**Hand-over note: assembly-station builder, visit of Tuesday**

They need an articulated handling jib: a two-link arm on a floor column, moved by hand in a level plane. It carries their lift unit to the work, so that fitters stop carrying castings. A pilot line is waiting for the first ones; after that, 40 a year.

**What it must do**
- Carry 50 kg, lift unit included, at 4.45 m from the column's axis.
- Sink no more than 10 mm at the tip when that load goes on.
- Swing through up to 250°. The outer link turns through at least 150° and folds back along the inner one. Aisles differ, so fitters set the limits on site.
- Stay where it is left, on a column levelled to 1 mm a metre, yet need no more than 50 N at the tip to keep it moving.
- Survive running into its limits, loaded, at 1 m/s at the tip, either with the arm straight or with the outer link alone.
- Let a fitter level the arm and draw the tip in by 25 mm.
- Pass a proof load of 1.25 times the rating.

**What it meets**
- Column: flange with eight M16 screws from below and two 10 mm dowels, all on a circle of 290. The bore is 202 for 248 mm, then tapers at 15° to a seat of 198 H8. It may see 6.5 kN m of overturning moment.
- Lift unit: an upright profile 100 wide and 106 to 111 deep, with a 10.2 mm cross hole.
- Their own air hoses and cables, up to 12 mm thick, run to the tip.
- One site earth terminal must bond the whole arm, with no current through moving bearings.

Nothing may stand over 600 mm above the column's flange, and the arm may weigh 350 kg. The hall is dry but dusty, and works two shifts.

Works cost should stay near €6,500. Our shop welds and machines steel. There is no money for moulds or patterns, and our milling table takes 1 m.

The designer's answer:

**What the straight arm asks**

The worst case is the arm stretched out with its load. The payload gives 490 N × 4.5 m = 2.2 kN m at the column. I allow 55 kg of outer link centred at 3.4 m (1.8 kN m) and 120 kg of inner link at 1.5 m (1.8 kN m). That makes about 5.8 kN m at the base, and about 1.5 kN m at the elbow. The column allows 6.5, so the booms can't grow much heavier.

**Two plain beams under a low ceiling**

An overhead tie is the usual way to lighten a jib. With the boom's centre 366 mm above the column's flange, a tie has 234 mm of height left, and would pull 5.8 / 0.234 = 25 kN. A plain tube does the job without it, so the tie goes.

The outer link could fold above the inner one, but its top would then stand at about 366 + 100 + 20 + 160 = 646 mm. It therefore lies level with the inner link, on a pivot 150 mm to the side. Folded parallel, the two tubes would have 50 mm between their flanks.

The inner boom is a steel hollow section of 200 × 120 × 6, the outer one 160 × 80 × 5. Both see about 30 MPa, the outer one at the hole for its pivot shaft. Sag sets the sizes: through the tubes alone, the payload lowers the tip by about 4 mm with the arm straight, and by about 5 mm with the elbow square, where the inner tube also twists. With the smaller section for both booms the worst would be about 13 mm, and with aluminium tubes of the same sections about 14 mm. Both miss the limit.

Stock tube, sawn and drilled in jigs, also suits a 1 m milling table and the cost aim.

**A spindle that reaches into the column**

Two bearings stacked above the flange at a useful spacing would put the elbow more than 800 mm up. A slewing ring would be low, but it is a dear part to buy for 40 arms. The column already offers a bored seat, so I use it. A UCF216 flange unit sits on the head plate, and a sealed 6315 sits in a turned ring that fits the 198 seat. They are about 314 mm apart and take 5.8 / 0.314 = 18 kN each, against static ratings of 53 and 76 kN. Four rods only hang the ring; the side force goes into the column.

The spindle is 42CrMo4, 80 mm across: 5.8 kN m gives 115 MPa. It is shrunk into the hub of a welded saddle. The hub's seat is bored after welding, since welding would pull a finished bore out of true.

**Levelling and trimming the boom**

A boom welded to the saddle could be neither levelled nor shifted. Instead, eight M16 bolts clamp it between a 25 mm plate below and a 20 mm plate above. Six M20 screws pull the lower plate down on the saddle, and six jack screws level it. The tube can draw back 34 mm before its earth lug meets the end of the window in the plate.

**An elbow with a bearing on each side**

Two bearings stacked 100 mm apart under the tube would take 15 kN each, against a rating of 23.2 kN. I put one UCF210 above and one below a fork of two 20 mm plates. They stand 284 mm apart and take 5.3 kN. The 50 mm shaft is welded through the outer tube, so the fork is slotted to let the welded boom in from the side. The housings' play on their screws then sets the shaft plumb.

**Staying put without a brake**

A spindle 0.1° off plumb turns the swing with 5.8 kN m × 0.00175 = 10 N m. Of that angle, 0.06° comes from the column and the rest from the fits. At the elbow, sag of about 2.4 mrad gives 4 N m, and the same tilt adds 3.

A brake needs a release at the tip. Two phenolic plugs at each pivot, pressed with up to 600 N by disc springs, are simpler and adjustable. At a friction of 0.3 they hold 2 × 600 × 0.3 × 0.044 = 16 N m on the swing, and 12 N m on the elbow's 68 mm spacers.

**Stopping a loaded arm**

The straight arm has about 2,010 kg m², half of it payload. At 1 m/s it brings 51 J. Bare steel that gave 2 mm would see 25 kN on average, and the stop blocks are held by friction at about 12 kN. So each block carries a polyurethane buffer with 27 mm of stroke, which I estimate takes 100 J at 8.7 kN.

The blocks bolt through a ring of 26 slots in an aluminium disc. Side by side they leave 285° of swing.

The outer link brings 36 J. Opening, a buffer on the shaft's lever meets a block on a 32-hole disc, which resets in steps of 11.25°. Folding, the tube meets a bought cellular bumper, good for about 50 J, with a hard stop behind it at the disc's widest setting.

**The tip, the user's lines and earth**

A plate with six long M6 screws draws the lift unit against the adapter, which takes up 106 to 111 mm. A 10 mm dowel bears the weight.

Lines run in two aluminium ducts, through end frames open 48 × 108, and are tied to combs. Ball-jointed energy chain guides them at the column and elbow. I supply ten links; the user adds what the loop needs. The ducts hang on clamped straps, so neither boom is drilled for them.

Earth straps bridge both pivots from one terminal on the head plate's rim. Short leads bond the two discs and the adapter, which would otherwise touch the arm only through paint.

**Made in forties**

Plates are laser-cut, then tapped or reamed in jigs. Booms, fork, saddle and spindle are steel; aluminium serves for the discs, adapter and ducts. Round parts are turned. The two kinds of long buffer are milled from sheet, and combs and duct frames are printed in nylon powder, so nothing needs a mould.

**Building and servicing**

The head plate gets its rods, bearing, disc and stops first. The saddle with its spindle is lowered in; sleeve, ring and locknut follow from below. Then come the clamp, the inner boom, and the outer boom from the side with its bearings. Lever, elbow disc, ducts and adapter close the job.

The flange units have grease nipples, and the drags are set from outside. The 6315 is sealed, but the jib must come off the column to change it.

**Check against the brief**

- 50 kg at 4.45 m: reach met, 4,455 mm to the adapter's face; strength by calculation, with the proof load to be tested.
- Sag of 10 mm: to be tested; the tubes take up to 5 mm, and saddle and joints add to it. With the arm straight the tubes take 4 mm and the spindle's bending up to about 4 more. The shares of bearings, saddle, clamp and elbow have to be worked out before release; if the sum passes 10, the spindle or the inner tube must be stiffer.
- Swing 250°: met, 285°. Outer link 150°: met, 175°.
- Limits set on site: met for both ends of the swing and for the elbow's opening; missed for its folding, which always ends on the bumper. A second block on the elbow's disc must catch the lever in folding too; its room, and a buffer for the outer link's 36 J, have to be worked out.
- Stays put: holds by calculation; the friction is to be tested.
- 50 N to move: to be tested. The swing drag alone asks 4 N with the arm straight and 26 N fully folded, where the tip is 0.61 m from the axis.
- Stops at 1 m/s: to be tested; the buffers' capacities are estimates. Faster arrivals aren't covered.
- Levelling and 25 mm of trim: met. Jack screws 452 mm apart tilt the boom 2.2 mm a metre for each millimetre of lift, against the column's 1, and the tube draws back 34 mm.
- Column and lift-unit interfaces: met, with eight M16 and two 10 mm dowels on 290, a 197.95 ring in the 198 seat, and 106 mm between the clamp's screws for the 100 mm profile.
- Overturning moment: met at the rating, 5.8 of 6.5 kN m. The proof load makes about 6.4 without the user's lines; their mass has to be asked for and added before that test.
- Lines to 12 mm: the ducts and combs take them; the loops at column and elbow need the user's extra links, and are to be tested.
- Earth: met for the base, saddle, both booms, both discs and the adapter; missed for the coated ducts and hose brackets, which have no strap of their own. Paint can't be trusted with a fault in the user's cables: each of these parts needs an earth lead to a bare seat on its boom. A duct's 2 mm wall is too thin for an M6 thread, and the user's lines run across the brackets, so the leads' fixings and ways have to be worked out.
- Height: met, 541 of 600 mm.
- Mass: met by calculation, about 309 of 350 kg from the drawn volumes, against a first estimate of 275; to be weighed.
- Dust and two shifts: contact seals throughout; wear of the drag plugs is to be tested. Fatigue isn't worked out yet: the lower clamp plate's tapped holes, the spindle's shoulder and the welds need that sum before the drawings go out.
- €6,500: not costed; bought parts and shop hours have still to be priced. Stock tube, catalogue bearings and mould-free parts serve it.

The weakest piece is the lower clamp plate. Standing on its jack screws, a 20 mm plate might see about 306 MPa at proof load, which is too near yield for a piece that holds up the whole arm. So it is 25 mm thick, and sees 306 × (20/25)² = 196 MPa. That is the price of levelling, and why its M20 screws get only 80 N m.

The second block on the elbow's disc and the earth leads for the ducts and hose brackets aren't in the model that follows, and both hold up its release, as do the sums for sag and fatigue.

design.py (build123d, millimetres) builds the pieces and their assembly, and ends with product, the parts list, where each made piece names the folder of its shop programs. Its other words: bodies: what moves as one, the first standing still; joins: how the copies of a body hold; joints: a tree, each at 0 in the pose drawn; holds_by: the pair that keeps a setting, or hand, or load; stops: copies that meet at the end of a range; cables: drawn only; order: each copy with the way it comes from, and how far; show: about six seconds of the product at work; stands: false if it is held, hung or bolted down; mounted: what a wall, door or bench holds; in_place: wound, tied or threaded where it sits; carries: the load of its use; yearly: how many are made in a year; spec: the ratings, loads, sizes and flows of such a product; tools: tool points with their payload. Part 1 of 3:

FILE: design.py
"""Articulated handling jib: two level booms on two plumb pivots, moved by hand, 50 kg at 4.45 m."""

import math

from build123d import *


# ---------------------------------------------------------------- axes
ELBOW_X, ELBOW_Y = 2450, 150        # A2 from A1
FOLD = 165                          # the outer boom's angle from straight
SWING = 180                         # between the two stops, as they are set
ELBOW_SHUT, ELBOW_OPEN = 173, -2    # the outer boom's angles where it meets its bumper and its buffer
ELBOW_HARD = 177                    # and at the hard stop behind the bumper
PAYLOAD = 50                        # kg at the tip, lift axis included
HAND = 250                          # N at the tip against a stop

# ---------------------------------------------------------------- booms (EN 10219 hollow sections)
INNER_W, INNER_H, INNER_R = 120, 200, 12
OUTER_W, OUTER_H, OUTER_R = 80, 160, 10
INNER_WALL, OUTER_WALL = 6, 5
INNER_BACK, INNER_FRONT = 256, 2540  # the inner tube's ends from A1
OUTER_BACK, OUTER_FRONT = 38, 1975  # the outer tube's ends from A2
CAP_T, CAP_INSET = 4, 3
VENT_D, VENT_X = 6, 400             # vent in the inner tube's floor
TUBE_EARTH, ELBOW_EARTH, SADDLE_EARTH = (-110, 0), (2255, 40), (-232, 0)
FORK_LEG, FLANGE_LEG, SHAFT_LEG, WELD_TOE = 8, 6, 5, 0.2  # fillet welds

# ---------------------------------------------------------------- clamp and saddle
PLATE_T, PLATE_R = 20, 8
BED_T = 25                          # lower clamp plate: on its jack screws it sees 196 MPa at proof load, and would see 306 at 20 thick
TOP_L, TOP_W = 520, 170
BED_L, BED_W = 500, 250             # lower clamp plate and saddle plate
TIES = [(x, y) for y in (-69, 69) for x in (-230, -180, 180, 230)]
EYE_CENTRE, EYE_ENDS = [(0, 0)], [(-205, 0), (205, 0)]
BED_ROW = 105
HOLD_DOWNS = [(x, y) for y in (-BED_ROW, BED_ROW) for x in (-195, 0, 195)]
JACKS = [(x, y) for y in (-BED_ROW, BED_ROW) for x in (-226, 31, 226)]
JACK_L = 25
BED_WINDOW = (300, 70, 20)          # length, width and corner of the window under the tube; it ends short of the tie bolts
SADDLE_WINDOW, SADDLE_WINDOW_X = (130, 90, 20), 145
SADDLE_HOLE_D = 90
CHEEK_T, CHEEK_H, CHEEK_FOOT, CHEEK_END = 20, 110, 200, 15
CHEEK_ROW = -58                     # the cheek's screws below the saddle plate
CHEEK_SCREW_X, STRIKER_SCREW_X = -44, 134  # the first draws the cheek on the hub for welding
CHEEK_SPARES = [(-160, -51), (-24, -58), (-10, -54), (4, -61), (20, -54)]  # M6, for a brake or a sensor
HUB_L, HUB_W = 120, 130
CHEEK_THREAD = 26                   # tapped length in the hub

# ---------------------------------------------------------------- bearings (ISO 3228 flange units, ISO 15 ball bearing, DIN 981 locknut)
UCF210 = dict(bore=50, square=143, bolts=111, hole=16, flange=16, housing=40, boss=110, ring=90, race=62.4, width=51.6, high=54.6, corner=1, grub=8, grub_l=6, grub_z=48,
              nipple_angle=-45, nipple_rise=30, nipple_z=34)
UCF216 = dict(bore=80, square=208, bolts=165, hole=23, flange=22, housing=58, boss=170, ring=140, race=98, width=82.6, high=83.3, corner=2.5, grub=12, grub_l=10, grub_z=70,
              nipple_angle=70, nipple_rise=0, nipple_z=47)
NIPPLE_BOSS_D = 14
# Two dowels centre the UCF216 on the head plate within 0.1. One jig gives the holes of both: it is centred in the plate's finished bore,
# and on the unit by a mandrel through its inner ring
UNIT_DOWELS, UNIT_DOWEL_D = [(92, -50), (-92, 50)], 10.05
UNIT_SLOT_TRAVEL = 0.8              # the unit's second hole is milled out to a slot along the line of the dowels, and takes up their error of pitch
SHIM_T, MAIN_SHIM_D, ELBOW_SHIM_D = 2, 100, 62  # DIN 988, stacked from 0.5 to 4 to take up the tubes' and housings' tolerances
FOOT_BORE, FOOT_D, FOOT_B = 75, 160, 37  # 6315-2RS
FOOT_SEAT_D = FOOT_D - 0.03         # N7
NUT_D, NUT_H, NUT_PITCH, TAB_T = 98, 13, 2, 1.5  # KM15 and MB15

# ---------------------------------------------------------------- base pivot
HEAD_D, HEAD_T, HEAD_BORE = 330, 25, 102  # head plate
# The column is a tube 219.1 x 12.5 with a flange. Eight M16 come up through the flange into the head plate, and two dowels of 10 locate it.
# Its bore is 202 to a depth of 248, which is 4 past the rods' ends; a cone of 15 deg then leads into a seat of 198 H8, true to the dowels within 0.05.
# Only the lower ring enters that seat, and bears 18 kN there at 5 MPa
COLUMN_PCD, COLUMN_BOLTS, COLUMN_DOWEL_D = 290, 8, 10
ROD_D, ROD_L, ROD_R, ROD_THREAD = 17, 244, 89.5, 22  # rods and screw heads stay inside the ring's outline, with all the play of their holes
RING_D, RING_H = 198, 33
RING_PLAY, RING_LEAD = 0.05, 4      # off the ring, and its lead-in
RING_LIP, RING_LIP_D = 4, 146
RING_SCREWS, RING_SCREW_Z, RING_SCREW_L = 8, 17, 16  # they lock the bearing's outer ring against creeping
EARTH_R, EARTH_ANGLE, EARTH_WAY_D, EARTH_THREAD = 89.5, 135, 12, 11  # the strap's way down through the ring
SPINDLE_EARTH, CENTRE_D, CENTRE_PILOT = (0, 16), 10, 4  # a flat seat beside the centre hole
SLEEVE_D = 88.9
SLEEVE_BORE, TRACK_D, TRACK_L = 80.3, 88, 30  # bored; the drag plugs rub on the turned track
COLLAR_D, COLLAR_R = 100, 2
SLIDE_FIT, SHRINK_FIT = 0.02, 0.09  # off a journal under a flange unit; on the seat in the hub
SPINDLE_TAIL, RELIEF_W, RELIEF_D = 2.5, 4, 72
TAB_SLOT_W, TAB_SLOT_DEPTH = 8, 3.5
DISC_T, DISC_SPACER_D, DISC_SPACER_L, SPACER_EDGE = 8, 45, 58, 0.3
SPIGOT_D, SPIGOT_L, SPIGOT_PLAY, SPIGOT_SEAT, SPIGOT_MOUTH = 16, 3, 0.1, 6, 13  # the spacers' ends key the disc to the head plate
HUB_GAP = 20                        # from the disc up to the hub

# ---------------------------------------------------------------- drags
# Two plugs at each pivot, each pressed with up to 600 N by a screw and disc springs. At a friction of 0.3 they hold 16 N m on the swing
# and 12 N m on the elbow, against 4 N m from the loaded booms' sag, and 10 N m from a spindle 0.1 deg off plumb
# (0.06 from a column levelled to 1 mm a metre, 0.04 from the dowels and the ring's seat)
DRAG_D, DRAG_L, DRAG_SCREW_L, DRAG_THREAD = 10, 20, 12, 21
DRAG_SPRING_BORE, DRAG_SPRING_FREE, DRAG_SPRING_L = 5.2, 6.25, 5.4  # five nested pairs DIN 2093 A10
DRAG_ANGLES = (33, 213)             # in the head plate, between its holes
DRAG_MOUTH = TRACK_D / 2 + DRAG_L + DRAG_THREAD  # where the key's way from the rim meets the thread

# ---------------------------------------------------------------- heights, from the cable lug under the spindle
Z_SPINDLE = 8
Z_FOOT = Z_SPINDLE + SPINDLE_TAIL + NUT_H + TAB_T  # underside of the foot bearing
Z_RING = Z_FOOT - RING_LIP
Z_HEAD = Z_RING + RING_H + ROD_L + HEAD_T  # top of the head plate
Z_DISC = Z_HEAD + DISC_SPACER_L + DISC_T  # top of the base disc
Z_HUB = Z_DISC + HUB_GAP
Z_SADDLE = Z_HUB + CHEEK_H          # underside of the saddle plate
Z_BED = Z_SADDLE + PLATE_T + BED_T  # top of the lower clamp plate
Z_BOOM = Z_BED + INNER_H / 2        # centre line of both booms
SLEEVE_L = Z_HEAD + UCF216["high"] - UCF216["width"] - SHIM_T - Z_FOOT - FOOT_B
# along the spindle, from its lower end
THREAD_L = Z_FOOT - Z_SPINDLE - 1
FOOT_SEAT_END = Z_FOOT + FOOT_B + 2 - Z_SPINDLE
COLLAR_FROM, COLLAR_TO = Z_HEAD + UCF216["high"] - Z_SPINDLE, Z_HUB - Z_SPINDLE
SPINDLE_L = Z_SADDLE - Z_SPINDLE

# ---------------------------------------------------------------- base disc, stops and striker
DISC_D, DISC_BORE = 620, 198
SLOTS, SLOT_R, SLOT_FIRST, SLOT_SIZE = 26, 292, -45, (48, 14, 4)
DISC_SCREW_R = 141
DISC_HOLE_D, DISC_HOLE_R, DISC_HOLE_FIRST = 14, 119, -28
DISC_SPARE_R, DISC_SPARE_FIRST = 260, -48  # six M5, for a measuring tape or a guard
STOP_R, STOP_W, STOP_H = 289, 36, 20
STOP_WIDE, STOP_HIGH, COVER_T = 42, 25, 8  # round the buffer, block and cover are as large as 50 kg at full reach ask
STOP_FROM, STOP_TO, STOP_CORNER = -33.5, -5.4, 10  # angles from the buffer's nose
STOP_HOLE_ANGLES = [-30.3 + 5 * k for k in range(5)]  # M12; two that lie over slots take a long and a short screw, and hold 12 kN by friction
COVER_FROM, COVER_TO, COVER_CORNER, COVER_SCREW_ANGLE = -18.6, -1, 2, 3
COVER_MID = (COVER_FROM + COVER_TO) / 2
# Buffers are polyurethane of 95 Shore A, 45 MPa at first, and stiffen as they bulge. The swing's is 91 long and stands 27 out of its trough.
# Stretched out with its load, the arm has 2010 kg m2 and brings 69 J at 15 deg/s, which the buffer takes in 23 mm at 6.8 kN.
# It takes 100 J at 8.7 kN before the steel meets, and is then 35.3 x 19.4 in a room of 36 x 21
PAD_W, PAD_T, PAD_CORNER, PAD_BACK = 30, 16, 4, -18
PAD_SLOT_W = 5                      # a cover's two screws hold the buffer in, and it slides past them
HEEL_GRIP, HEEL_BLEND = 0.3, 3.5    # its heel, which doesn't slide, is pressed between the trough's walls and keeps it centred on the floor
TROUGH_W, TROUGH_DEPTH, TROUGH_CORNER, COVER_HOLLOW = 36, 17, 6.5, 4
STOP_FLOOR = STOP_HIGH - TROUGH_DEPTH
CHANNEL_T, CHANNEL_R, CHANNEL_FROM, CHANNEL_TO, CHANNEL_H = 8, 15, 92, 170, 124
CHANNEL_PLAY = 0.5                  # to each cheek; the screws spring the flanges out, which are drawn as bent
CHANNEL_W = HUB_W - 2 * CHANNEL_PLAY
Z_STRIKER = Z_SADDLE - CHANNEL_H
CHANNEL_SPARES = [(110, 18), (142, 16)]  # M6
ARM_T, ARM_UP, ARM_ROOT, NOSE_W, NOSE_FROM, NOSE_TO = 15, 2, 80, 20, 264, 308
GUSSET_L, GUSSET_H, GUSSET_TOE = 94, 100, 8
STOP_ANGLE = math.degrees(math.asin(NOSE_W / 2 / (STOP_R - PAD_W / 2 + PAD_CORNER)))

# ---------------------------------------------------------------- elbow (from A2)
FORK_BACK, FORK_FRONT, FORK_W = 170, 74, 90
LUG_HALF, LUG_R, FORK_THROAT, FORK_SLOT = 72, 16, 40, 80
FORK_CENTRE, FORK_ENDS = [(-50, -ELBOW_Y)], [(-150, -ELBOW_Y), (50, -ELBOW_Y)]
BOLT_WAY = 10                       # groove in the fork plates for a strap bolt
SHAFT_HOLE_D, SHAFT_EYE = 50.2, 20
THRUST_D, THRUST_RELIEF = 68, 5
Z_FORK = INNER_H / 2 + PLATE_T      # the fork's outer faces from the boom's centre line
THRUST_L = Z_FORK + UCF210["high"] - UCF210["width"] - SHIM_T - OUTER_H / 2
BLOCK_W, BLOCK_H = 40, 77
BLOCK_DOWELS = [(-120, -ELBOW_Y), (20, -ELBOW_Y)]
INDEX_D, INDEX_BORE, INDEX_R, INDEX_HOLES, INDEX_SPARE_R = 300, 74, 115, 32, 48
Z_INDEX = Z_BOOM - Z_FORK - BLOCK_H  # top of the elbow disc
LEVER_T, LEVER_HUB, LEVER_ROOT, LEVER_GAP = 25, 64, 44, 0.5
RECESS_D, RECESS_DEPTH = 66, 5      # clears the bearing's inner ring
SQUARE, SQUARE_L, SQUARE_R, SQUARE_PLAY = 38, 15, 4.5, 0.2  # the shaft's end drives the lever
SQUARE_D, SQUARE_END_D, SQUARE_LEAD = 47.5, 36, 1.5  # its turned corners and lead-in
LEVER_THREAD, LEVER_EARTH_R = 28, 26
# The lever's buffer is 69 long and stands 19 out of a covered trough, as the swing's does. The loaded outer boom brings 40 J at 30 deg/s,
# which it takes in 15 mm at 5.9 kN. It takes 72 J at 8.4 kN before the steel meets, and is then 35.1 x 19.2 in a room of 37 x 21
LEVER_PAD_R, LEVER_PAD_SPAN, LEVER_PAD_OUT = 124, 32, 9  # its span, and how far it stands out, in degrees
POCKET_W, POCKET_WALL, POCKET_FLOOR, POCKET_BACK = 37, 4, 4, 4  # the last in degrees
LEVER_COVER_T, LEVER_COVER_ANGLES, LEVER_CORNER = 5, (17, 27), 8
PIN_D, PIN_FROM, PIN_TO, PIN_ANGLE, PIN_EDGE = 24, 38, 88, 170, 2
PIN_BEVEL, PIN_LAND = 6, 30         # the weld's groove, and the lever's width at it
SHAFT_UP = Z_FORK + UCF210["high"]
SHAFT_DOWN = SHAFT_UP + LEVER_GAP + SQUARE_L
BUFFER_D, BUFFER_H, ELBOW_BUFFER_R, ELBOW_BUFFER_ANGLE = 20, 16, 131, 21  # the plug in the elbow stop
BUFFER_SEAT_D = BUFFER_D + 0.2      # open at one side by less than the plug's width
ELBOW_STOP_ANGLE = -15
PIN_MEETS = ELBOW_HARD + PIN_ANGLE - 360 - ELBOW_STOP_ANGLE  # the pin's direction at the hard stop
ELBOW_STOP_SEAT, ELBOW_STOP_OUTLINE = (72, 92), [(103, -5), (138, -5), (133, 72)]  # the pin's seat, and the outer corners
END_ANGLE, END_OFFSET, END_SPAN = 30, 14.5, (104, 147)  # the end face with the plug lies beside a ray from A2
# Two shoulder screws, ISO 7379 8 f9 x 20 with M6, fit the reamed holes of the block and of the disc's ring, and take the blow in shear:
# 7 kN at most, which bears on the disc at 130 MPa. Their shoulders end 1 short, so that the nuts below clamp the block
INDEX_HOLE_D, SHOULDER_PLAY, SHOULDER_L, SHOULDER_THREAD, SHOULDER_SHORT = 8, 0.04, 20, 11, 1
SHOULDER_HEAD_D, SHOULDER_HEAD_H, SHOULDER_KEY, SHOULDER_SEAT_D = 13, 5.5, 4, 15
SHOULDER_SEAT_Z = SHOULDER_L + SHOULDER_SHORT - DISC_T  # above the disc
LEVER_NOSE = ELBOW_BUFFER_ANGLE + math.degrees(math.asin(BUFFER_D / 2 / ELBOW_BUFFER_R)) - ELBOW_OPEN  # of its buffer, from the outer boom
# Folding, the outer tube runs against a bumper on the inner one: it gives 30, and takes 50 J at 3.5 kN
BUMPER_D, BUMPER_L, BUMPER_EDGE, BUMPER_STUD, BUMPER_Z = 80, 80, 5, 35, -48
BUMPER_PAD_D, BUMPER_PAD_T = 70, 25
SHUT = math.radians(180 - ELBOW_SHUT)
BUMPER_FACE = INNER_W / 2 + BUMPER_PAD_T + BUMPER_L - ELBOW_Y
BUMPER_X = ELBOW_X - (BUMPER_FACE + OUTER_W / 2 / math.cos(SHUT)) / math.tan(SHUT) - BUMPER_D / 2 + BUMPER_EDGE

# ---------------------------------------------------------------- tip
FLANGE_W, FLANGE_H, FLANGE_T, FLANGE_R, FLANGE_ROW = 150, 210, 12, 15, 60
FLANGE_M10 = [(x, y) for x in (-FLANGE_ROW, FLANGE_ROW) for y in (-65, 0, 65)]
FLANGE_M8 = [(x, y) for x in (-FLANGE_ROW, FLANGE_ROW) for y in (-86, 86)]
ADAPTER_T, ADAPTER_DOWN, ADAPTER_R = 15, 150, 10
ADAPTER_SPARES = [(-45, -128), (45, -128)]  # M6; the second takes the adapter's earth lead, on the plate's back
STAYS = [(x, y) for x in (-56, 56) for y in (42, -30, -140)]
STAY_L = 108                        # the bare screws draw the counter plate on a lift axis of 106 to 111
AXIS_PIN = (0, -30)                 # a dowel in a hole of the axis bears its weight
COUNTER_W, COUNTER_UP, COUNTER_DOWN, COUNTER_T = 128, 58, 162, 8
TIP = OUTER_FRONT + FLANGE_T + ADAPTER_T
TOOL = TIP + STAY_L / 2

# ---------------------------------------------------------------- ducts and hose holders
DUCT_W, DUCT_H, DUCT_WALL, DUCT_R = 60, 120, 2, 4
INNER_DUCT_L, INNER_DUCT_X = 1800, 1392
OUTER_DUCT_L, OUTER_DUCT_X = 1500, 1030
DUCT_STRAP_IN, HOSE_STRAP_OUT = 113, 21  # the straps from the duct's ends
FRAME_LIP, FRAME_L, FRAME_RIM, FRAME_CORNER, FRAME_PLAY = 2, 10, 8, 12, 0.3
STRAP_L, STRAP_W, STRAP_T, STRAP_BOLT_GAP, STRAP_SCREW_Z = 230, 20, 10, 4.5, 36
STRAP_BOLTS = [(0, way * (high / 2 + STRAP_BOLT_GAP)) for high in (INNER_H, OUTER_H) for way in (-1, 1)]
STRAP_SCREWS = [(0, -STRAP_SCREW_Z), (0, STRAP_SCREW_Z)]
BRACKET_T, BRACKET_BACK, BRACKET_FRONT, BRACKET_UP, BRACKET_DOWN, BRACKET_R = 4, 15, 116, 52, 112, 100
NOTCH_X, NOTCH_Z = 12, -60
COMB_W, COMB_H, COMB_T, COMB_SPINE, COMB_TEETH, COMB_TOOTH_T = 36, 104, 9, 16, 8, 4
COMB_SEAT_D, COMB_SEAT_T = 12.5, 6  # under the washers
HOLDER_X, HOLDER_Z = 63, -80        # from the strap and the boom's centre line
HOLDER_L, HOLDER_W, HOLDER_BULGE, HOLDER_H, HOLDER_BORE = 106, 126, 63, 30, 90
HOLDER_SEAM, HOLDER_LAP, HOLDER_NOTCH, NOTCH_W = -32, 57, 33, 6  # the clasp's seam on the flank, the radius of its lap, and its finger notch
HOLDER_LIP, HOLDER_MOUTH, HOLDER_PLAY = 5, 98, 0.2  # a groove between two lips takes the first link's ring
TEETH, TOOTH_R, TOOTH_H, TOOTH_T = 16, 53, 20, 5
HOLDER_SCREW_X, HOLDER_THREAD = 40, 18
LINKS, LINK_D, LINK_WALL, LINK_H, LINK_PITCH = 5, 104, 3.5, 23, 35
LINK_SLIT, LINK_SLIT_ANGLE, LINK_WEB = 4, -30, 5
BALL_D, BALL_Z, BALL_PLAY, NECK_D, SOCKET_D, SOCKET_LAP = 20, 10, 0.05, 10, 28, 3.5
# ---------------------------------------------------------------- metric fasteners
PITCH = {4: 0.7, 5: 0.8, 6: 1, 8: 1.25, 10: 1.5, 12: 1.75, 14: 2, 16: 2, 20: 2.5}
CORE = {4: 3.3, 5: 4.2, 6: 5, 8: 6.8, 10: 8.5, 12: 10.2, 14: 12, 16: 14, 20: 17.5}
CLEAR = {4: 4.5, 5: 5.5, 6: 6.6, 8: 9, 10: 11, 12: 13.5, 14: 15.5, 16: 17.5, 20: 22}  # ISO 273
COUNTERBORE = {12: (20, 13)}  # across, deep
CAP_HEAD = {6: (10, 5), 8: (13, 6), 10: (16, 8), 12: (18, 10), 14: (21, 12), 16: (24, 14), 20: (30, 17)}  # ISO 4762: head, key
HEX_HEAD = {20: (30, 12.5)}  # ISO 4017: flats, high
WASHER = {6: (6.4, 12, 1.6), 10: (10.5, 20, 2), 12: (13, 24, 2.5), 14: (15, 28, 2.5), 20: (21, 37, 3)}  # ISO 7089
SLOT_WASHER_D, SLOT_WASHER_T = 30, 6  # DIN 7349 for M12
SPRING_WASHER_D, SPRING_WASHER_T = 29, 3  # DIN 6796 for M12, pressed flat
LOCK_WASHER = {6: (6.4, 10, 0.7), 12: (13, 18, 1.5), 16: (17, 24, 2)}  # ribbed: bore, across, thick
LOCK_NUT = {6: (10, 5.2, 7), 8: (13, 6.8, 9.2), 12: (18, 10.8, 14.4)}  # with a nylon insert: flats, hexagon, overall
DOWEL_D, DOWEL_L, DOWEL_TIGHT, DOWEL_DEPTH = 10.01, 30, 9.97, 25  # ISO 8734 m6 and its reamed hole
DOWEL_OUT, DOWEL_SHALLOW = 12, 14
DOWEL_LOOSE = 10.15                 # the mating hole takes up the jigs' error of pitch and 30 K between steel and aluminium
SUNK = 2.24                         # ISO 10642: the head over the thread's size
LUG_T, LUG_OFFSET, LUG_L, LUG_D = 1, 11, 12, 8  # DIN 46234 cable lug
# Short earth leads run from the head plate's top to the base disc, from the lower fork plate to the elbow disc, and from the outer tube to the adapter
BOND_ANGLE, HEAD_BOND_R, DISC_BOND_R, FORK_BOND, TIP_BOND = 315, 150, 185, (-112, -117), (1870, 0)


def polar(r, angle):
    return r * math.cos(math.radians(angle)), r * math.sin(math.radians(angle))


def circle_of(r, count, first=0):
    return [polar(r, first + 360 * k / count) for k in range(count)]


def turned(point, angle):
    c, s = polar(1, angle)
    return point[0] * c - point[1] * s, point[0] * s + point[1] * c


def bolt_square(unit):
    half = unit["bolts"] / 2
    return [(half, half), (-half, half), (-half, -half), (half, -half)]


COLUMN_HOLES = circle_of(COLUMN_PCD / 2, COLUMN_BOLTS, 22.5)
COLUMN_DOWELS = circle_of(COLUMN_PCD / 2, 2, 45)
HEAD_EARTH = polar(EARTH_R - LUG_OFFSET, EARTH_ANGLE)
HEAD_BOND, DISC_BOND = polar(HEAD_BOND_R, BOND_ANGLE), polar(DISC_BOND_R, BOND_ANGLE)
RODS = circle_of(ROD_R, 4)
RING_SCREW_ANGLES = [(k + 0.5) * 360 / RING_SCREWS for k in range(RING_SCREWS)]
DISC_SCREWS = circle_of(DISC_SCREW_R, 4)
DISC_SPARES = circle_of(DISC_SPARE_R, 6, DISC_SPARE_FIRST)
STOP_HOLES = [polar(SLOT_R, a) for a in STOP_HOLE_ANGLES]
COVER_SCREWS = [polar(STOP_R, way * COVER_SCREW_ANGLE) for way in (-1, 1)]
STOP_COVER_HOLES = [turned(p, COVER_MID) for p in COVER_SCREWS]
INDEX_RING = circle_of(INDEX_R, INDEX_HOLES)
INDEX_SPARES = circle_of(INDEX_SPARE_R, 4, 45)
ELBOW_STOP_SCREWS = [turned(p, -ELBOW_STOP_ANGLE) for p in (INDEX_RING[-1], INDEX_RING[1])]
LEVER_COVER_SCREWS = [polar(LEVER_PAD_R, a) for a in LEVER_COVER_ANGLES]
ELBOW_BUFFER = polar(ELBOW_BUFFER_R, ELBOW_BUFFER_ANGLE - ELBOW_STOP_ANGLE)
LEVER_PIN, LEVER_EARTH = PIN_ANGLE - LEVER_NOSE, polar(LEVER_EARTH_R, 180 - LEVER_NOSE)  # on the lever, whose x axis runs through the nose
JAW_TRAVEL = STAY_L - (DOWEL_L - ADAPTER_T)  # of the counter plate, with no lift axis between
BOLT_WAY_X = INNER_DUCT_X + INNER_DUCT_L / 2 + HOSE_STRAP_OUT - ELBOW_X
ON_FLOOR, HANGING = (Align.CENTER, Align.CENTER, Align.MIN), (Align.CENTER, Align.CENTER, Align.MAX)


# ================================================================ features
def facing(point, way):
    """A place whose z points along way: the mouth of a hole, or the seat of a screw's head."""
    return Location(Plane(origin=point, z_dir=way))


def radial(r, angle, z):
    """A place on a rim, whose z points outward."""
    return facing((*polar(r, angle), z), (*polar(1, angle), 0))


def holes(points, d):
    with Locations(*points):
        Hole(d / 2)


def sunk_holes(points, top, size):
    with Locations(*[(x, y, top) for x, y in points]):
        CounterSinkHole(CLEAR[size] / 2, SUNK * size / 2, counter_sink_angle=90)


def counterbores(points, top, size):
    across, deep = COUNTERBORE[size]
    with Locations(*[(x, y, top) for x, y in points]):
        CounterBoreHole(CLEAR[size] / 2, across / 2, deep)


def blind_holes(places, d, depth):
    with Locations(*places):
        Cylinder(d / 2, depth, align=HANGING, mode=Mode.SUBTRACT)


def drilled_mouths(places, d, depth):
    """Wider mouths of holes, which end in the drill's cone."""
    blind_holes(places, d, depth)
    with Locations(*[place * Pos(0, 0, -depth) for place in places]):
        Cone(0, d / 2, 0.3 * d, align=HANGING, mode=Mode.SUBTRACT)


def drilled_depth(size, thread):
    return thread + 3 * PITCH[size]


def blind_threads(places, size, thread):
    blind_holes(places, size, thread)
    blind_holes(places, CORE[size], drilled_depth(size, thread))


def half_section(points):
    """The section of a round piece from its (radius, z) corners."""
    with BuildSketch(Plane.XZ) as section:
        with BuildLine():
            Polyline(*points, close=True)
        make_face()
    return section.sketch


def outline(points, radius=0):
    with BuildSketch() as shape:
        with BuildLine():
            Polyline(*points, close=True)
        make_face()
        if radius:
            fillet(shape.vertices(), radius)
    return shape.sketch


def band(r, wide, start, end, radius=0):
    """A curved strip round the origin, on the middle radius r, between two angles."""
    with BuildSketch() as shape:
        with BuildLine():
            outer = CenterArc((0, 0), r + wide / 2, start, end - start)
            inner = CenterArc((0, 0), r - wide / 2, start, end - start)
            Line(inner @ 0, outer @ 0)
            Line(inner @ 1, outer @ 1)
        make_face()
        if radius:
            fillet(shape.vertices(), radius)
    return shape.sketch


def nearest(sketch, *points):
    return [sketch.vertices().sort_by_distance((*p, 0))[0] for p in points]


def hollow_section(wide, high, wall, corner, x0, x1):
    with BuildSketch(Plane.YZ.offset(x0)) as section:
        RectangleRounded(wide, high, corner)
        RectangleRounded(wide - 2 * wall, high - 2 * wall, corner - wall, mode=Mode.SUBTRACT)
    extrude(section.sketch, amount=x1 - x0)


def bush(d, bore, length, edge=0.5):
    with BuildPart() as part:
        Cylinder(d / 2, length, align=ON_FLOOR)
        Hole(bore / 2)
        if edge:
            chamfer(part.edges().filter_by(GeomType.CIRCLE), edge)
    return part.part


# ================================================================ base pivot
def head_plate_blank(bore=HEAD_BORE):
    with BuildSketch() as blank:
        Circle(HEAD_D / 2)
        Circle(bore / 2, mode=Mode.SUBTRACT)
    return blank.sketch


def make_head_plate():
    with BuildPart() as part:
        extrude(head_plate_blank(), amount=HEAD_T)
        holes(COLUMN_HOLES, 16)
        holes(COLUMN_DOWELS, COLUMN_DOWEL_D)
        holes(UNIT_DOWELS, DOWEL_TIGHT)
        holes(bolt_square(UCF216), 20)
        holes(DISC_SCREWS, 10)
        drilled_mouths([Pos(x, y, HEAD_T) for x, y in DISC_SCREWS], SPIGOT_D, SPIGOT_SEAT)
        sunk_holes(RODS, HEAD_T, 10)
        drags = [radial(HEAD_D / 2, angle, HEAD_T / 2) for angle in DRAG_ANGLES]
        drilled_mouths(drags, CLEAR[12], HEAD_D / 2 - DRAG_MOUTH)
        blind_holes(drags, 12, HEAD_D / 2 - DRAG_MOUTH + DRAG_THREAD)
        blind_holes(drags, CORE[12], (HEAD_D - TRACK_D) / 2)
        blind_threads([facing((*HEAD_EARTH, 0), (0, 0, -1)), radial(HEAD_D / 2, EARTH_ANGLE, HEAD_T / 2), Pos(*HEAD_BOND, HEAD_T)], 6, EARTH_THREAD)
    return part.part


def make_hanger_rod():
    with BuildPart() as part:
        Cylinder(ROD_D / 2, ROD_L, align=ON_FLOOR)
        chamfer(part.edges().filter_by(GeomType.CIRCLE), 0.5)
        blind_threads([facing((0, 0, ROD_L), (0, 0, 1)), facing((0, 0, 0), (0, 0, -1))], 10, ROD_THREAD)
    return part.part


def make_lower_ring():
    """Its turned outside is the spigot that carries the jib's side force into the column."""
    outer, seat, lip = (RING_D - RING_PLAY) / 2, FOOT_SEAT_D / 2, RING_LIP_D / 2
    with BuildPart() as part:
        revolve(half_section([(lip, 0), (outer - 1, 0), (outer, RING_LEAD), (outer, RING_H - 1), (outer - 1, RING_H), (seat + 1, RING_H),
                              (seat, RING_H - 1), (seat, RING_LIP), (lip, RING_LIP)]), Axis.Z)
        holes(RODS, CLEAR[10])
        holes([polar(EARTH_R, EARTH_ANGLE)], EARTH_WAY_D)
        blind_holes([radial(outer, angle, RING_SCREW_Z) for angle in RING_SCREW_ANGLES], 12, outer - seat + 2)
    return part.part


def spindle_profile():
    """(radius, z) from the threaded end to the end in the hub."""
    foot, journal, seat, collar = FOOT_BORE / 2, (UCF216["bore"] - SLIDE_FIT) / 2, (UCF216["bore"] + SHRINK_FIT) / 2, COLLAR_D / 2
    return [(foot - 1.5, 0), (foot, 1.5), (foot, THREAD_L), (RELIEF_D / 2, THREAD_L), (RELIEF_D / 2, THREAD_L + RELIEF_W), (foot, THREAD_L + RELIEF_W),
            (foot, FOOT_SEAT_END), (journal, FOOT_SEAT_END + 5), (journal, COLLAR_FROM), (collar - 0.5, COLLAR_FROM), (collar, COLLAR_FROM + 0.5),
            (collar, COLLAR_TO - 0.5), (collar - 0.5, COLLAR_TO), (seat, COLLAR_TO), (seat, SPINDLE_L - 3), (seat - 1, SPINDLE_L)]


def make_spindle():
    with BuildPart() as part:
        revolve(half_section([(0, 0), *spindle_profile(), (0, SPINDLE_L)]), Axis.Z)
        roots = part.edges().filter_by(GeomType.CIRCLE).filter_by_position(Axis.Z, COLLAR_FROM - 1, COLLAR_TO + 1).sort_by(SortBy.RADIUS)[:2]
        fillet(roots, COLLAR_R)
        with BuildSketch(Plane.YZ.offset(-FOOT_BORE / 2 + TAB_SLOT_DEPTH)):  # slot for the tab washer
            SlotCenterPoint((0, 0), (0, THREAD_L), TAB_SLOT_W)
        extrude(amount=-2 * TAB_SLOT_DEPTH, mode=Mode.SUBTRACT)
        blind_threads([facing((*SPINDLE_EARTH, 0), (0, 0, -1))], 6, EARTH_THREAD)
        with Locations(facing((0, 0, 0), (0, 0, -1))):  # centre
            CounterSinkHole(CENTRE_PILOT / 2, CENTRE_D / 2, depth=CENTRE_D, counter_sink_angle=60)
    return part.part


def make_sleeve():
    outer, track, bore, step = SLEEVE_D / 2, TRACK_D / 2, SLEEVE_BORE / 2, SLEEVE_L - TRACK_L
    with BuildPart() as part:
        revolve(half_section([(bore, 0), (outer, 0), (outer, step - 1), (track, step), (track, SLEEVE_L), (bore, SLEEVE_L)]), Axis.Z)
        ends = part.edges().filter_by(GeomType.CIRCLE).group_by(Axis.Z)
        chamfer(ends[0] + ends[-1], 0.5)
    return part.part


def spacer_end(z, way):
    """(radius, z) from the spigot's end, which points along way, to the spacer's outside."""
    spigot, outer, end = (SPIGOT_D - SPIGOT_PLAY) / 2, DISC_SPACER_D / 2, z + way * SPIGOT_L
    return [(spigot - SPACER_EDGE, end), (spigot, end - way * SPACER_EDGE), (spigot, z), (outer - SPACER_EDGE, z), (outer, z - way * SPACER_EDGE)]


def make_disc_spacer():
    ends = (-SPIGOT_L, DISC_SPACER_L + SPIGOT_L)
    with BuildPart() as part:
        revolve(half_section([(0, ends[0]), *spacer_end(0, -1), *reversed(spacer_end(DISC_SPACER_L, 1)), (0, ends[1])]), Axis.Z)
        Hole(CLEAR[10] / 2)
        chamfer(part.edges().filter_by(GeomType.CIRCLE).sort_by(SortBy.RADIUS)[:2], (SPIGOT_MOUTH - CLEAR[10]) / 2)
    return part.part


def make_drag_plug():
    with BuildPart() as part:
        Cylinder(DRAG_D / 2, DRAG_L, align=ON_FLOOR)
    return part.part


def base_disc_blank():
    with BuildSketch() as blank:
        Circle(DISC_D / 2)
        Circle(DISC_BORE / 2, mode=Mode.SUBTRACT)
        with PolarLocations(SLOT_R, SLOTS, SLOT_FIRST):
            RectangleRounded(*SLOT_SIZE, rotation=90, mode=Mode.SUBTRACT)
        with PolarLocations(DISC_HOLE_R, 4, DISC_HOLE_FIRST):
            Circle(DISC_HOLE_D / 2, mode=Mode.SUBTRACT)
    return blank.sketch


def make_base_disc():
    with BuildPart() as part:
        extrude(base_disc_blank(), amount=DISC_T)
        sunk_holes(DISC_SCREWS, DISC_T, 10)
        holes(DISC_SCREWS, SPIGOT_D)
        holes(DISC_SPARES, 5)
        holes([DISC_BOND], 6)
    return part.part


def base_stop_blank():
    with BuildSketch() as blank:
        add(band(STOP_R, STOP_W, STOP_FROM, STOP_TO))
        add(band(STOP_R, STOP_WIDE, COVER_FROM, STOP_TO))
        fillet(nearest(blank, *[polar(STOP_R + way * STOP_W / 2, STOP_FROM) for way in (-1, 1)]), STOP_CORNER)
        fillet(nearest(blank, *[polar(STOP_R + way * STOP_WIDE / 2, COVER_FROM) for way in (-1, 1)]), COVER_CORNER)
    return blank.sketch


def trough():
    return band(STOP_R, TROUGH_W, PAD_BACK, 0, TROUGH_CORNER)


def make_right_stop():
    with BuildPart() as part:
        extrude(base_stop_blank(), amount=STOP_HIGH)
        with BuildSketch(Plane.XY.offset(STOP_H)):  # step down to the free holes
            add(band(STOP_R, 2 * STOP_W, STOP_FROM - 1, COVER_FROM))
        extrude(amount=STOP_HIGH, mode=Mode.SUBTRACT)
        with BuildSketch(Plane.XY.offset(STOP_FLOOR)):  # trough of the buffer
            add(trough())
        extrude(amount=TROUGH_DEPTH, mode=Mode.SUBTRACT)
        holes(STOP_HOLES, 12)
        holes(STOP_COVER_HOLES, 4)
    return part.part


def make_left_stop():
    with BuildPart() as part:
        add(mirror(make_right_stop(), Plane.XZ, mode=Mode.PRIVATE))
    return part.part


def stop_cover_blank():
    half = COVER_TO - COVER_MID
    return band(STOP_R, STOP_WIDE, -half, half, COVER_CORNER)


def cover_hollow():
    half = COVER_MID - PAD_BACK
    return band(STOP_R, TROUGH_W, -half, half, TROUGH_CORNER)


def make_stop_cover():
    with BuildPart() as part:
        extrude(stop_cover_blank(), amount=COVER_T)
        extrude(cover_hollow(), amount=COVER_HOLLOW, dir=(0, 0, 1), mode=Mode.SUBTRACT)  # room for the buffer to bulge
        sunk_holes(COVER_SCREWS, COVER_T, 4)
    return part.part


def pad_blank(r, trough_w, back, mouth, screws):
    """A buffer from its nose at 0 deg to its back. Each screw's slot is as long as the buffer slides there when the nose is pressed in to the mouth."""
    corner = math.copysign(math.degrees(math.asin(TROUGH_CORNER / r)), back)
    with BuildSketch() as blank:
        add(band(r, PAD_W, *sorted((back, 0)), PAD_CORNER))
        with Locations(polar(r, back - corner)):  # heel
            SlotOverall(trough_w + 2 * HEEL_GRIP, 2 * TROUGH_CORNER, rotation=back)
        fillet(nearest(blank, *[polar(r + way * PAD_W / 2, back - 2 * corner) for way in (-1, 1)]), HEEL_BLEND)
        for angle in screws:
            with BuildLine(mode=Mode.PRIVATE):
                arc = CenterArc((0, 0), r, angle, (angle - back) * mouth / (back - mouth))
            SlotArc(arc, PAD_SLOT_W, mode=Mode.SUBTRACT)
    return blank.sketch


def swing_buffer_blank():
    return pad_blank(STOP_R, TROUGH_W, PAD_BACK, STOP_TO, [COVER_MID + way * COVER_SCREW_ANGLE for way in (-1, 1)])


def make_swing_buffer():
    with BuildPart() as part:
        extrude(swing_buffer_blank(), amount=PAD_T)
    return part.part


def make_buffer():
    with BuildPart() as part:
        Cylinder(BUFFER_D / 2, BUFFER_H, align=ON_FLOOR)
    return part.part


# ================================================================ saddle, striker and clamp
def saddle_plate_blank():
    with BuildSketch() as blank:
        RectangleRounded(BED_L, BED_W, PLATE_R)
        Circle(SADDLE_HOLE_D / 2, mode=Mode.SUBTRACT)
        with Locations((-SADDLE_WINDOW_X, 0), (SADDLE_WINDOW_X, 0)):
            RectangleRounded(*SADDLE_WINDOW, mode=Mode.SUBTRACT)
    return blank.sketch


def make_saddle_plate():
    with BuildPart() as part:
        extrude(saddle_plate_blank(), amount=PLATE_T)
        holes(HOLD_DOWNS, 20)
        holes([SADDLE_EARTH], 6)
    return part.part


def cheek_blank():
    top, foot = BED_L / 2 - PLATE_R, CHEEK_FOOT / 2
    return outline([(-top, 0), (-top, -CHEEK_END), (-foot, -CHEEK_H), (foot, -CHEEK_H), (top, -CHEEK_END), (top, 0)])


def make_front_cheek():
    with BuildPart() as part:
        extrude(cheek_blank(), amount=CHEEK_T)
        counterbores([(CHEEK_SCREW_X, CHEEK_ROW), (STRIKER_SCREW_X, CHEEK_ROW)], CHEEK_T, 12)
        holes(CHEEK_SPARES, 6)
    return part.part


def make_rear_cheek():
    with BuildPart() as part:
        extrude(cheek_blank(), amount=CHEEK_T)
        counterbores([(-CHEEK_SCREW_X, CHEEK_ROW), (-STRIKER_SCREW_X, CHEEK_ROW)], CHEEK_T, 12)
    return part.part


def make_hub():
    with BuildPart() as part:
        Box(HUB_L, HUB_W, CHEEK_H, align=ON_FLOOR)
        Hole(UCF216["bore"] / 2)
        chamfer(part.edges().filter_by(GeomType.CIRCLE).sort_by(Axis.Z)[0], COLLAR_R + 0.5)
        blind_threads([facing((CHEEK_SCREW_X, way * HUB_W / 2, CHEEK_H + CHEEK_ROW), (0, way, 0)) for way in (-1, 1)], 12, CHEEK_THREAD)
    return part.part


def make_striker_channel():
    depth = CHANNEL_TO - CHANNEL_FROM
    with BuildPart() as part:
        with BuildSketch() as section:  # the web's outer face lies at x = 0
            Rectangle(depth, CHANNEL_W, align=(Align.MAX, Align.CENTER))
            fillet(section.vertices().group_by(Axis.X)[-1], CHANNEL_R + CHANNEL_T)
            with Locations((-CHANNEL_T - depth, 0)):
                RectangleRounded(2 * depth, CHANNEL_W - 2 * CHANNEL_T, CHANNEL_R, mode=Mode.SUBTRACT)
        extrude(amount=CHANNEL_H)
        with BuildSketch(Plane.XZ):
            with Locations((STRIKER_SCREW_X - CHANNEL_TO, CHANNEL_H + CHEEK_ROW)):
                Circle(CLEAR[12] / 2)
            with Locations(*[(x - CHANNEL_TO, z) for x, z in CHANNEL_SPARES]):
                Circle(3)
        extrude(amount=HUB_W, both=True, mode=Mode.SUBTRACT)
    return part.part


def striker_arm_blank():
    neck, tip = NOSE_FROM - CHANNEL_TO, NOSE_TO - CHANNEL_TO
    with BuildSketch() as blank:
        add(outline([(0, -ARM_ROOT / 2), (neck, -NOSE_W / 2), (tip, -NOSE_W / 2), (tip, NOSE_W / 2), (neck, NOSE_W / 2), (0, ARM_ROOT / 2)]))
        fillet(blank.vertices().group_by(Axis.X)[1], 10)
        fillet(blank.vertices().group_by(Axis.X)[-1], 3)
    return blank.sketch


def make_striker_arm():
    with BuildPart() as part:
        extrude(striker_arm_blank(), amount=ARM_T)
    return part.part


def striker_gusset_blank():
    return outline([(0, GUSSET_TOE), (GUSSET_TOE, 0), (GUSSET_L, 0), (GUSSET_L, GUSSET_TOE), (GUSSET_TOE, GUSSET_H), (0, GUSSET_H)])


def make_striker_gusset():
    with BuildPart() as part:
        extrude(striker_gusset_blank(), amount=CHANNEL_T)
    return part.part


def lower_clamp_plate_blank():
    with BuildSketch() as blank:
        RectangleRounded(BED_L, BED_W, PLATE_R)
        RectangleRounded(*BED_WINDOW, mode=Mode.SUBTRACT)
    return blank.sketch


def make_lower_clamp_plate():
    with BuildPart() as part:
        extrude(lower_clamp_plate_blank(), amount=BED_T)
        holes(TIES, 16)
        holes(HOLD_DOWNS, CLEAR[20])
        holes(JACKS, 20)
    return part.part


def top_clamp_plate_blank():
    with BuildSketch() as blank:
        RectangleRounded(TOP_L, TOP_W, PLATE_R)
    return blank.sketch


def make_top_clamp_plate():
    with BuildPart() as part:
        extrude(top_clamp_plate_blank(), amount=PLATE_T)
        holes(TIES, CLEAR[16])
        holes(EYE_CENTRE, 12)
        holes(EYE_ENDS, 10)
    return part.part


# ================================================================ inner boom and elbow
def make_inner_tube():
    with BuildPart() as part:
        hollow_section(INNER_W, INNER_H, INNER_WALL, INNER_R, -INNER_BACK, INNER_FRONT)
        blind_holes([facing((VENT_X, 0, -INNER_H / 2), (0, 0, -1))], VENT_D, 2 * INNER_WALL)
        blind_holes([facing((x, y, -INNER_H / 2), (0, 0, -1)) for x, y in (TUBE_EARTH, ELBOW_EARTH)], 6, 2 * INNER_WALL)
        blind_holes([facing((BUMPER_X, INNER_W / 2, BUMPER_Z), (0, 1, 0))], CLEAR[14], 2 * INNER_WALL)  # for the bumper's stud
    return part.part


def bumper_pad_blank():
    with BuildSketch() as blank:
        Circle(BUMPER_PAD_D / 2)
    return blank.sketch


def make_bumper_pad():
    with BuildPart() as part:
        extrude(bumper_pad_blank(), amount=BUMPER_PAD_T)
        Hole(6)
    return part.part


def end_cap_blank():
    with BuildSketch() as blank:
        RectangleRounded(INNER_W - 2 * CAP_INSET, INNER_H - 2 * CAP_INSET, INNER_R - CAP_INSET)
    return blank.sketch


def make_end_cap():
    with BuildPart() as part:
        extrude(end_cap_blank(), amount=CAP_T)
    return part.part


def fork_plate_blank():
    near, far = -ELBOW_Y - FORK_W / 2, -ELBOW_Y + FORK_W / 2
    with BuildSketch() as blank:
        add(outline([(-FORK_BACK, near), (FORK_FRONT, near), (FORK_FRONT, LUG_HALF), (-LUG_HALF, LUG_HALF), (-LUG_HALF, far), (-FORK_BACK, far)]))
        with Locations((0, LUG_HALF)):  # the slot lets the welded shaft in from the side
            SlotCenterToCenter(2 * LUG_HALF, FORK_SLOT, rotation=90, mode=Mode.SUBTRACT)
        fillet(nearest(blank, (-LUG_HALF, far)), FORK_THROAT)
        fillet(nearest(blank, (-LUG_HALF, LUG_HALF), (FORK_FRONT, LUG_HALF)), LUG_R)
        fillet(nearest(blank, (-FORK_SLOT / 2, LUG_HALF), (FORK_SLOT / 2, LUG_HALF), (-FORK_BACK, near), (-FORK_BACK, far), (FORK_FRONT, near)), 3)
    return blank.sketch


def fork_plate(groove_z):
    with BuildPart() as part:
        extrude(fork_plate_blank(), amount=PLATE_T)
        with Locations((BOLT_WAY_X, -ELBOW_Y, groove_z)):
            Box(BOLT_WAY, 2 * FORK_W, BOLT_WAY, align=ON_FLOOR, mode=Mode.SUBTRACT)
        holes(bolt_square(UCF210), 14)
        holes(FORK_CENTRE, 12)
        holes(FORK_ENDS, 10)
        drag = [radial(LUG_HALF, 180, PLATE_T / 2)]
        blind_holes(drag, 12, DRAG_THREAD)
        blind_holes(drag, CORE[12], LUG_HALF)
    return part.part


def make_upper_fork_plate():
    return fork_plate(0)


def make_lower_fork_plate():
    with BuildPart() as part:
        add(fork_plate(PLATE_T - BOLT_WAY))
        blind_holes([facing((x, y, 0), (0, 0, -1)) for x, y in BLOCK_DOWELS], DOWEL_LOOSE, DOWEL_SHALLOW)
        blind_threads([facing((*FORK_BOND, 0), (0, 0, -1))], 6, EARTH_THREAD)
    return part.part


def make_spacer_block():
    with BuildPart() as part:
        with Locations(((FORK_FRONT - FORK_BACK) / 2, -ELBOW_Y)):
            Box(FORK_FRONT + FORK_BACK, BLOCK_W, BLOCK_H, align=ON_FLOOR)
        holes(FORK_CENTRE, CLEAR[12])
        holes(FORK_ENDS, CLEAR[10])
        blind_holes([facing((x, y, z), (0, 0, way)) for x, y in BLOCK_DOWELS for z, way in ((0, -1), (BLOCK_H, 1))], DOWEL_TIGHT, DOWEL_DEPTH)
    return part.part


def elbow_disc_blank():
    near, far = -ELBOW_Y - BLOCK_W / 2, -ELBOW_Y + BLOCK_W / 2
    with BuildSketch() as blank:
        Circle(INDEX_D / 2)
        add(outline([(-FORK_BACK, near), (FORK_FRONT, near), (FORK_FRONT, 0), (-INDEX_R, 0), (-FORK_BACK, far)]))  # tail under the spacer block
        fillet(nearest(blank, (-FORK_BACK, near), (FORK_FRONT, near)), 2)
        Circle(INDEX_BORE / 2, mode=Mode.SUBTRACT)
    return blank.sketch


def make_elbow_disc():
    with BuildPart() as part:
        extrude(elbow_disc_blank(), amount=DISC_T)
        holes(INDEX_RING, INDEX_HOLE_D)
        holes([*INDEX_SPARES, FORK_BOND], 6)
        holes(BLOCK_DOWELS, DOWEL_LOOSE)
        holes(FORK_CENTRE, CLEAR[12])
        holes(FORK_ENDS, CLEAR[10])
    return part.part


def elbow_stop_blank():
    seat = [turned((along, PIN_D / 2), PIN_MEETS) for along in ELBOW_STOP_SEAT]
    end = [turned((along, -END_OFFSET), END_ANGLE - ELBOW_STOP_ANGLE) for along in reversed(END_SPAN)]
    return outline([*seat, *ELBOW_STOP_OUTLINE, *end], radius=3)


def make_elbow_stop():
    with BuildPart() as part:
        extrude(elbow_stop_blank(), amount=STOP_H)
        with Locations(*[(x, y, STOP_H) for x, y in ELBOW_STOP_SCREWS]):
            CounterBoreHole(INDEX_HOLE_D / 2, SHOULDER_SEAT_D / 2, STOP_H - SHOULDER_SEAT_Z)
        blind_holes([(*ELBOW_BUFFER, STOP_H)], BUFFER_SEAT_D, BUFFER_H)
    return part.part


# ================================================================ outer boom
def make_outer_tube():
    with BuildPart() as part:
        hollow_section(OUTER_W, OUTER_H, OUTER_WALL, OUTER_R, -OUTER_BACK, OUTER_FRONT)
        holes([(0, 0)], SHAFT_HOLE_D)
        blind_holes([facing((*TIP_BOND, -OUTER_H / 2), (0, 0, -1))], 6, 2 * OUTER_WALL)
    return part.part

def shaft_profile():
    """(radius, z) from the lever's end to the top."""
    journal = (UCF210["bore"] - SLIDE_FIT) / 2
    return [(SQUARE_END_D / 2, -SHAFT_DOWN), (SQUARE_D / 2, SQUARE_LEAD - SHAFT_DOWN), (SQUARE_D / 2, -SHAFT_UP), (journal - 0.5, -SHAFT_UP),
            (journal, 0.5 - SHAFT_UP), (journal, SHAFT_UP - 0.5), (journal - 0.5, SHAFT_UP)]


def make_elbow_shaft():
    with BuildPart() as part:
        revolve(half_section([(0, -SHAFT_DOWN), *shaft_profile(), (0, SHAFT_UP)]), Axis.Z)
        with BuildSketch(Plane.XY.offset(-SHAFT_DOWN)):  # four flats
            Circle(UCF210["bore"])
            Rectangle(SQUARE - SQUARE_PLAY, SQUARE - SQUARE_PLAY, mode=Mode.SUBTRACT)
        extrude(amount=SHAFT_DOWN - SHAFT_UP, mode=Mode.SUBTRACT)
        blind_threads([(0, 0, SHAFT_UP)], 10, SHAFT_EYE)
        blind_threads([facing((0, 0, -SHAFT_DOWN), (0, 0, -1))], 12, LEVER_THREAD)
    return part.part


def make_thrust_spacer():
    outer, bore = THRUST_D / 2, SHAFT_HOLE_D / 2
    with BuildPart() as part:  # the cone clears the shaft's weld
        revolve(half_section([(bore + THRUST_RELIEF, 0), (outer - 0.5, 0), (outer, 0.5), (outer, THRUST_L - 3), (outer - 3, THRUST_L),
                              (bore, THRUST_L), (bore, THRUST_RELIEF)]), Axis.Z)
    return part.part


def lever_cover_blank():
    """The outline of the lever's head, which holds the trough."""
    wide, back = POCKET_W + 2 * POCKET_WALL, LEVER_PAD_SPAN + POCKET_BACK
    with BuildSketch() as blank:
        add(band(LEVER_PAD_R, wide, LEVER_PAD_OUT, back))
        fillet(nearest(blank, polar(LEVER_PAD_R + wide / 2, back)), LEVER_CORNER)
    return blank.sketch


def stop_lever_blank():
    r0 = LEVER_PAD_R - POCKET_W / 2 - POCKET_WALL
    front, back = LEVER_PAD_OUT, LEVER_PAD_SPAN + POCKET_BACK
    middle = (front + back) / 2
    with BuildSketch() as blank:
        Circle(LEVER_HUB / 2)
        add(lever_cover_blank())
        add(outline([polar(LEVER_ROOT / 2, middle - 90), polar(r0, front), polar(LEVER_PAD_R, middle), polar(r0, back), polar(LEVER_ROOT / 2, middle + 90)]))
        with Locations(polar(PIN_FROM / 2, LEVER_PIN)):
            Rectangle(PIN_FROM, PIN_LAND, rotation=LEVER_PIN)
        fillet(nearest(blank, *[polar(LEVER_HUB / 2, middle + way * 45) for way in (-1, 1)]), LEVER_CORNER)
    return blank.sketch


def lever_socket():
    with BuildSketch() as square:
        RectangleRounded(SQUARE, SQUARE, SQUARE_R, rotation=-LEVER_NOSE)
    return square.sketch


def lever_pocket():
    return band(LEVER_PAD_R, POCKET_W, 0, LEVER_PAD_SPAN, TROUGH_CORNER)


def make_stop_lever():
    with BuildPart() as part:
        extrude(stop_lever_blank(), amount=LEVER_T)
        blind_holes([(0, 0, LEVER_T)], RECESS_D, RECESS_DEPTH)
        with BuildSketch(Plane.XY.offset(LEVER_T - RECESS_DEPTH)):
            add(lever_socket())
        extrude(amount=-SQUARE_L, mode=Mode.SUBTRACT)
        with BuildSketch(Plane.XY.offset(POCKET_FLOOR)):  # trough of the buffer
            add(lever_pocket())
        extrude(amount=LEVER_T, mode=Mode.SUBTRACT)
        holes(LEVER_COVER_SCREWS, 4)
        holes([(0, 0)], CLEAR[12])
        blind_threads([facing((*LEVER_EARTH, 0), (0, 0, -1))], 6, EARTH_THREAD)
    return part.part


def make_lever_cover():
    with BuildPart() as part:
        extrude(lever_cover_blank(), amount=LEVER_COVER_T)
        sunk_holes(LEVER_COVER_SCREWS, LEVER_COVER_T, 4)
    return part.part


def lever_buffer_blank():
    return pad_blank(LEVER_PAD_R, POCKET_W, LEVER_PAD_SPAN, LEVER_PAD_OUT, LEVER_COVER_ANGLES)


def make_lever_buffer():
    with BuildPart() as part:
        extrude(lever_buffer_blank(), amount=PAD_T)
    return part.part


def make_stop_pin():
    with BuildPart() as part:
        Cylinder(PIN_D / 2, PIN_TO - PIN_FROM, align=ON_FLOOR)
        chamfer(part.edges().sort_by(Axis.Z)[0], PIN_BEVEL)
        chamfer(part.edges().sort_by(Axis.Z)[-1], PIN_EDGE)
    return part.part


def tip_flange_blank():
    with BuildSketch() as blank:
        RectangleRounded(FLANGE_W, FLANGE_H, FLANGE_R)
    return blank.sketch


def make_tip_flange():
    with BuildPart() as part:
        extrude(tip_flange_blank(), amount=FLANGE_T)
        holes(FLANGE_M10, CLEAR[10])
        holes(FLANGE_M8, CLEAR[8])
    return part.part


def adapter_plate_blank():
    with BuildSketch() as blank:
        with Locations((0, (FLANGE_H / 2 - ADAPTER_DOWN) / 2)):
            RectangleRounded(FLANGE_W, FLANGE_H / 2 + ADAPTER_DOWN, ADAPTER_R)
    return blank.sketch


def make_adapter_plate():
    with BuildPart() as part:
        extrude(adapter_plate_blank(), amount=ADAPTER_T)
        holes(FLANGE_M10, 10)
        holes(FLANGE_M8, 8)
        holes(STAYS + ADAPTER_SPARES, 6)
        holes([AXIS_PIN], DOWEL_TIGHT)
    return part.part


def counter_plate_blank():
    with BuildSketch() as blank:
        with Locations((0, (COUNTER_UP - COUNTER_DOWN) / 2)):
            RectangleRounded(COUNTER_W, COUNTER_UP + COUNTER_DOWN, PLATE_R)
    return blank.sketch


def make_counter_plate():
    with BuildPart() as part:
        extrude(counter_plate_blank(), amount=COUNTER_T)
        holes(STAYS, CLEAR[6])
    return part.part


# ================================================================ weld seams
def ring_weld(wide, high, corner, leg):
    """A fillet round a section that stands on z = 0."""
    with BuildPart() as part:
        with BuildSketch():
            RectangleRounded(wide + 2 * leg, high + 2 * leg, corner + leg)
        extrude(amount=leg)
        chamfer(part.edges().group_by(Axis.Z)[-1], leg - WELD_TOE)
        with BuildSketch():
            RectangleRounded(wide, high, corner)
        extrude(amount=leg, mode=Mode.SUBTRACT)
    return part.part


def make_shaft_weld():
    r = (UCF210["bore"] - SLIDE_FIT) / 2
    with BuildPart() as part:
        revolve(half_section([(r, 0), (r + SHAFT_LEG, 0), (r, SHAFT_LEG)]), Axis.Z)
    return part.part


def make_fork_weld():
    """Along the upper fork plate's near edge, where it runs down the tube's corner, and across its end."""
    length, sink = FORK_BACK + FORK_FRONT, 2
    with BuildPart() as part:
        with Locations((-FORK_BACK, FORK_W / 2, FORK_LEG)):
            Box(length + FORK_LEG + sink, FORK_W + FORK_LEG + sink, FORK_LEG + sink, align=(Align.MIN, Align.MAX, Align.MAX))
        top = part.edges().group_by(Axis.Z)[-1]
        chamfer([top.sort_by(Axis.X)[-1], top.sort_by(Axis.Y)[0]], FORK_LEG + sink - WELD_TOE)
        with Locations((-FORK_BACK, 0, 0)):
            Box(length, FORK_W, PLATE_T, align=(Align.MIN, Align.CENTER, Align.MIN), mode=Mode.SUBTRACT)
        with Locations((BOLT_WAY_X, 0, 0)):
            Box(BOLT_WAY, INNER_W, BOLT_WAY, align=ON_FLOOR, mode=Mode.SUBTRACT)
        with BuildSketch(Plane.YZ):
            RectangleRounded(INNER_W, INNER_H, INNER_R, align=(Align.CENTER, Align.MAX))
        extrude(amount=length, both=True, mode=Mode.SUBTRACT)
    return part.part


# ================================================================ ducts and hose holders
def duct_screws(length):
    """Where the straps are screwed to the wall that faces the boom."""
    return [(way * (length / 2 - DUCT_STRAP_IN), DUCT_W / 2, z) for way in (-1, 1) for _, z in STRAP_SCREWS]


def duct(length):
    with BuildPart() as part:
        hollow_section(DUCT_W, DUCT_H, DUCT_WALL, DUCT_R, -length / 2, length / 2)
        blind_holes([facing(p, (0, 1, 0)) for p in duct_screws(length)], CLEAR[6], 2 * DUCT_WALL)
    return part.part


def make_inner_duct():
    return duct(INNER_DUCT_L)


def make_outer_duct():
    return duct(OUTER_DUCT_L)
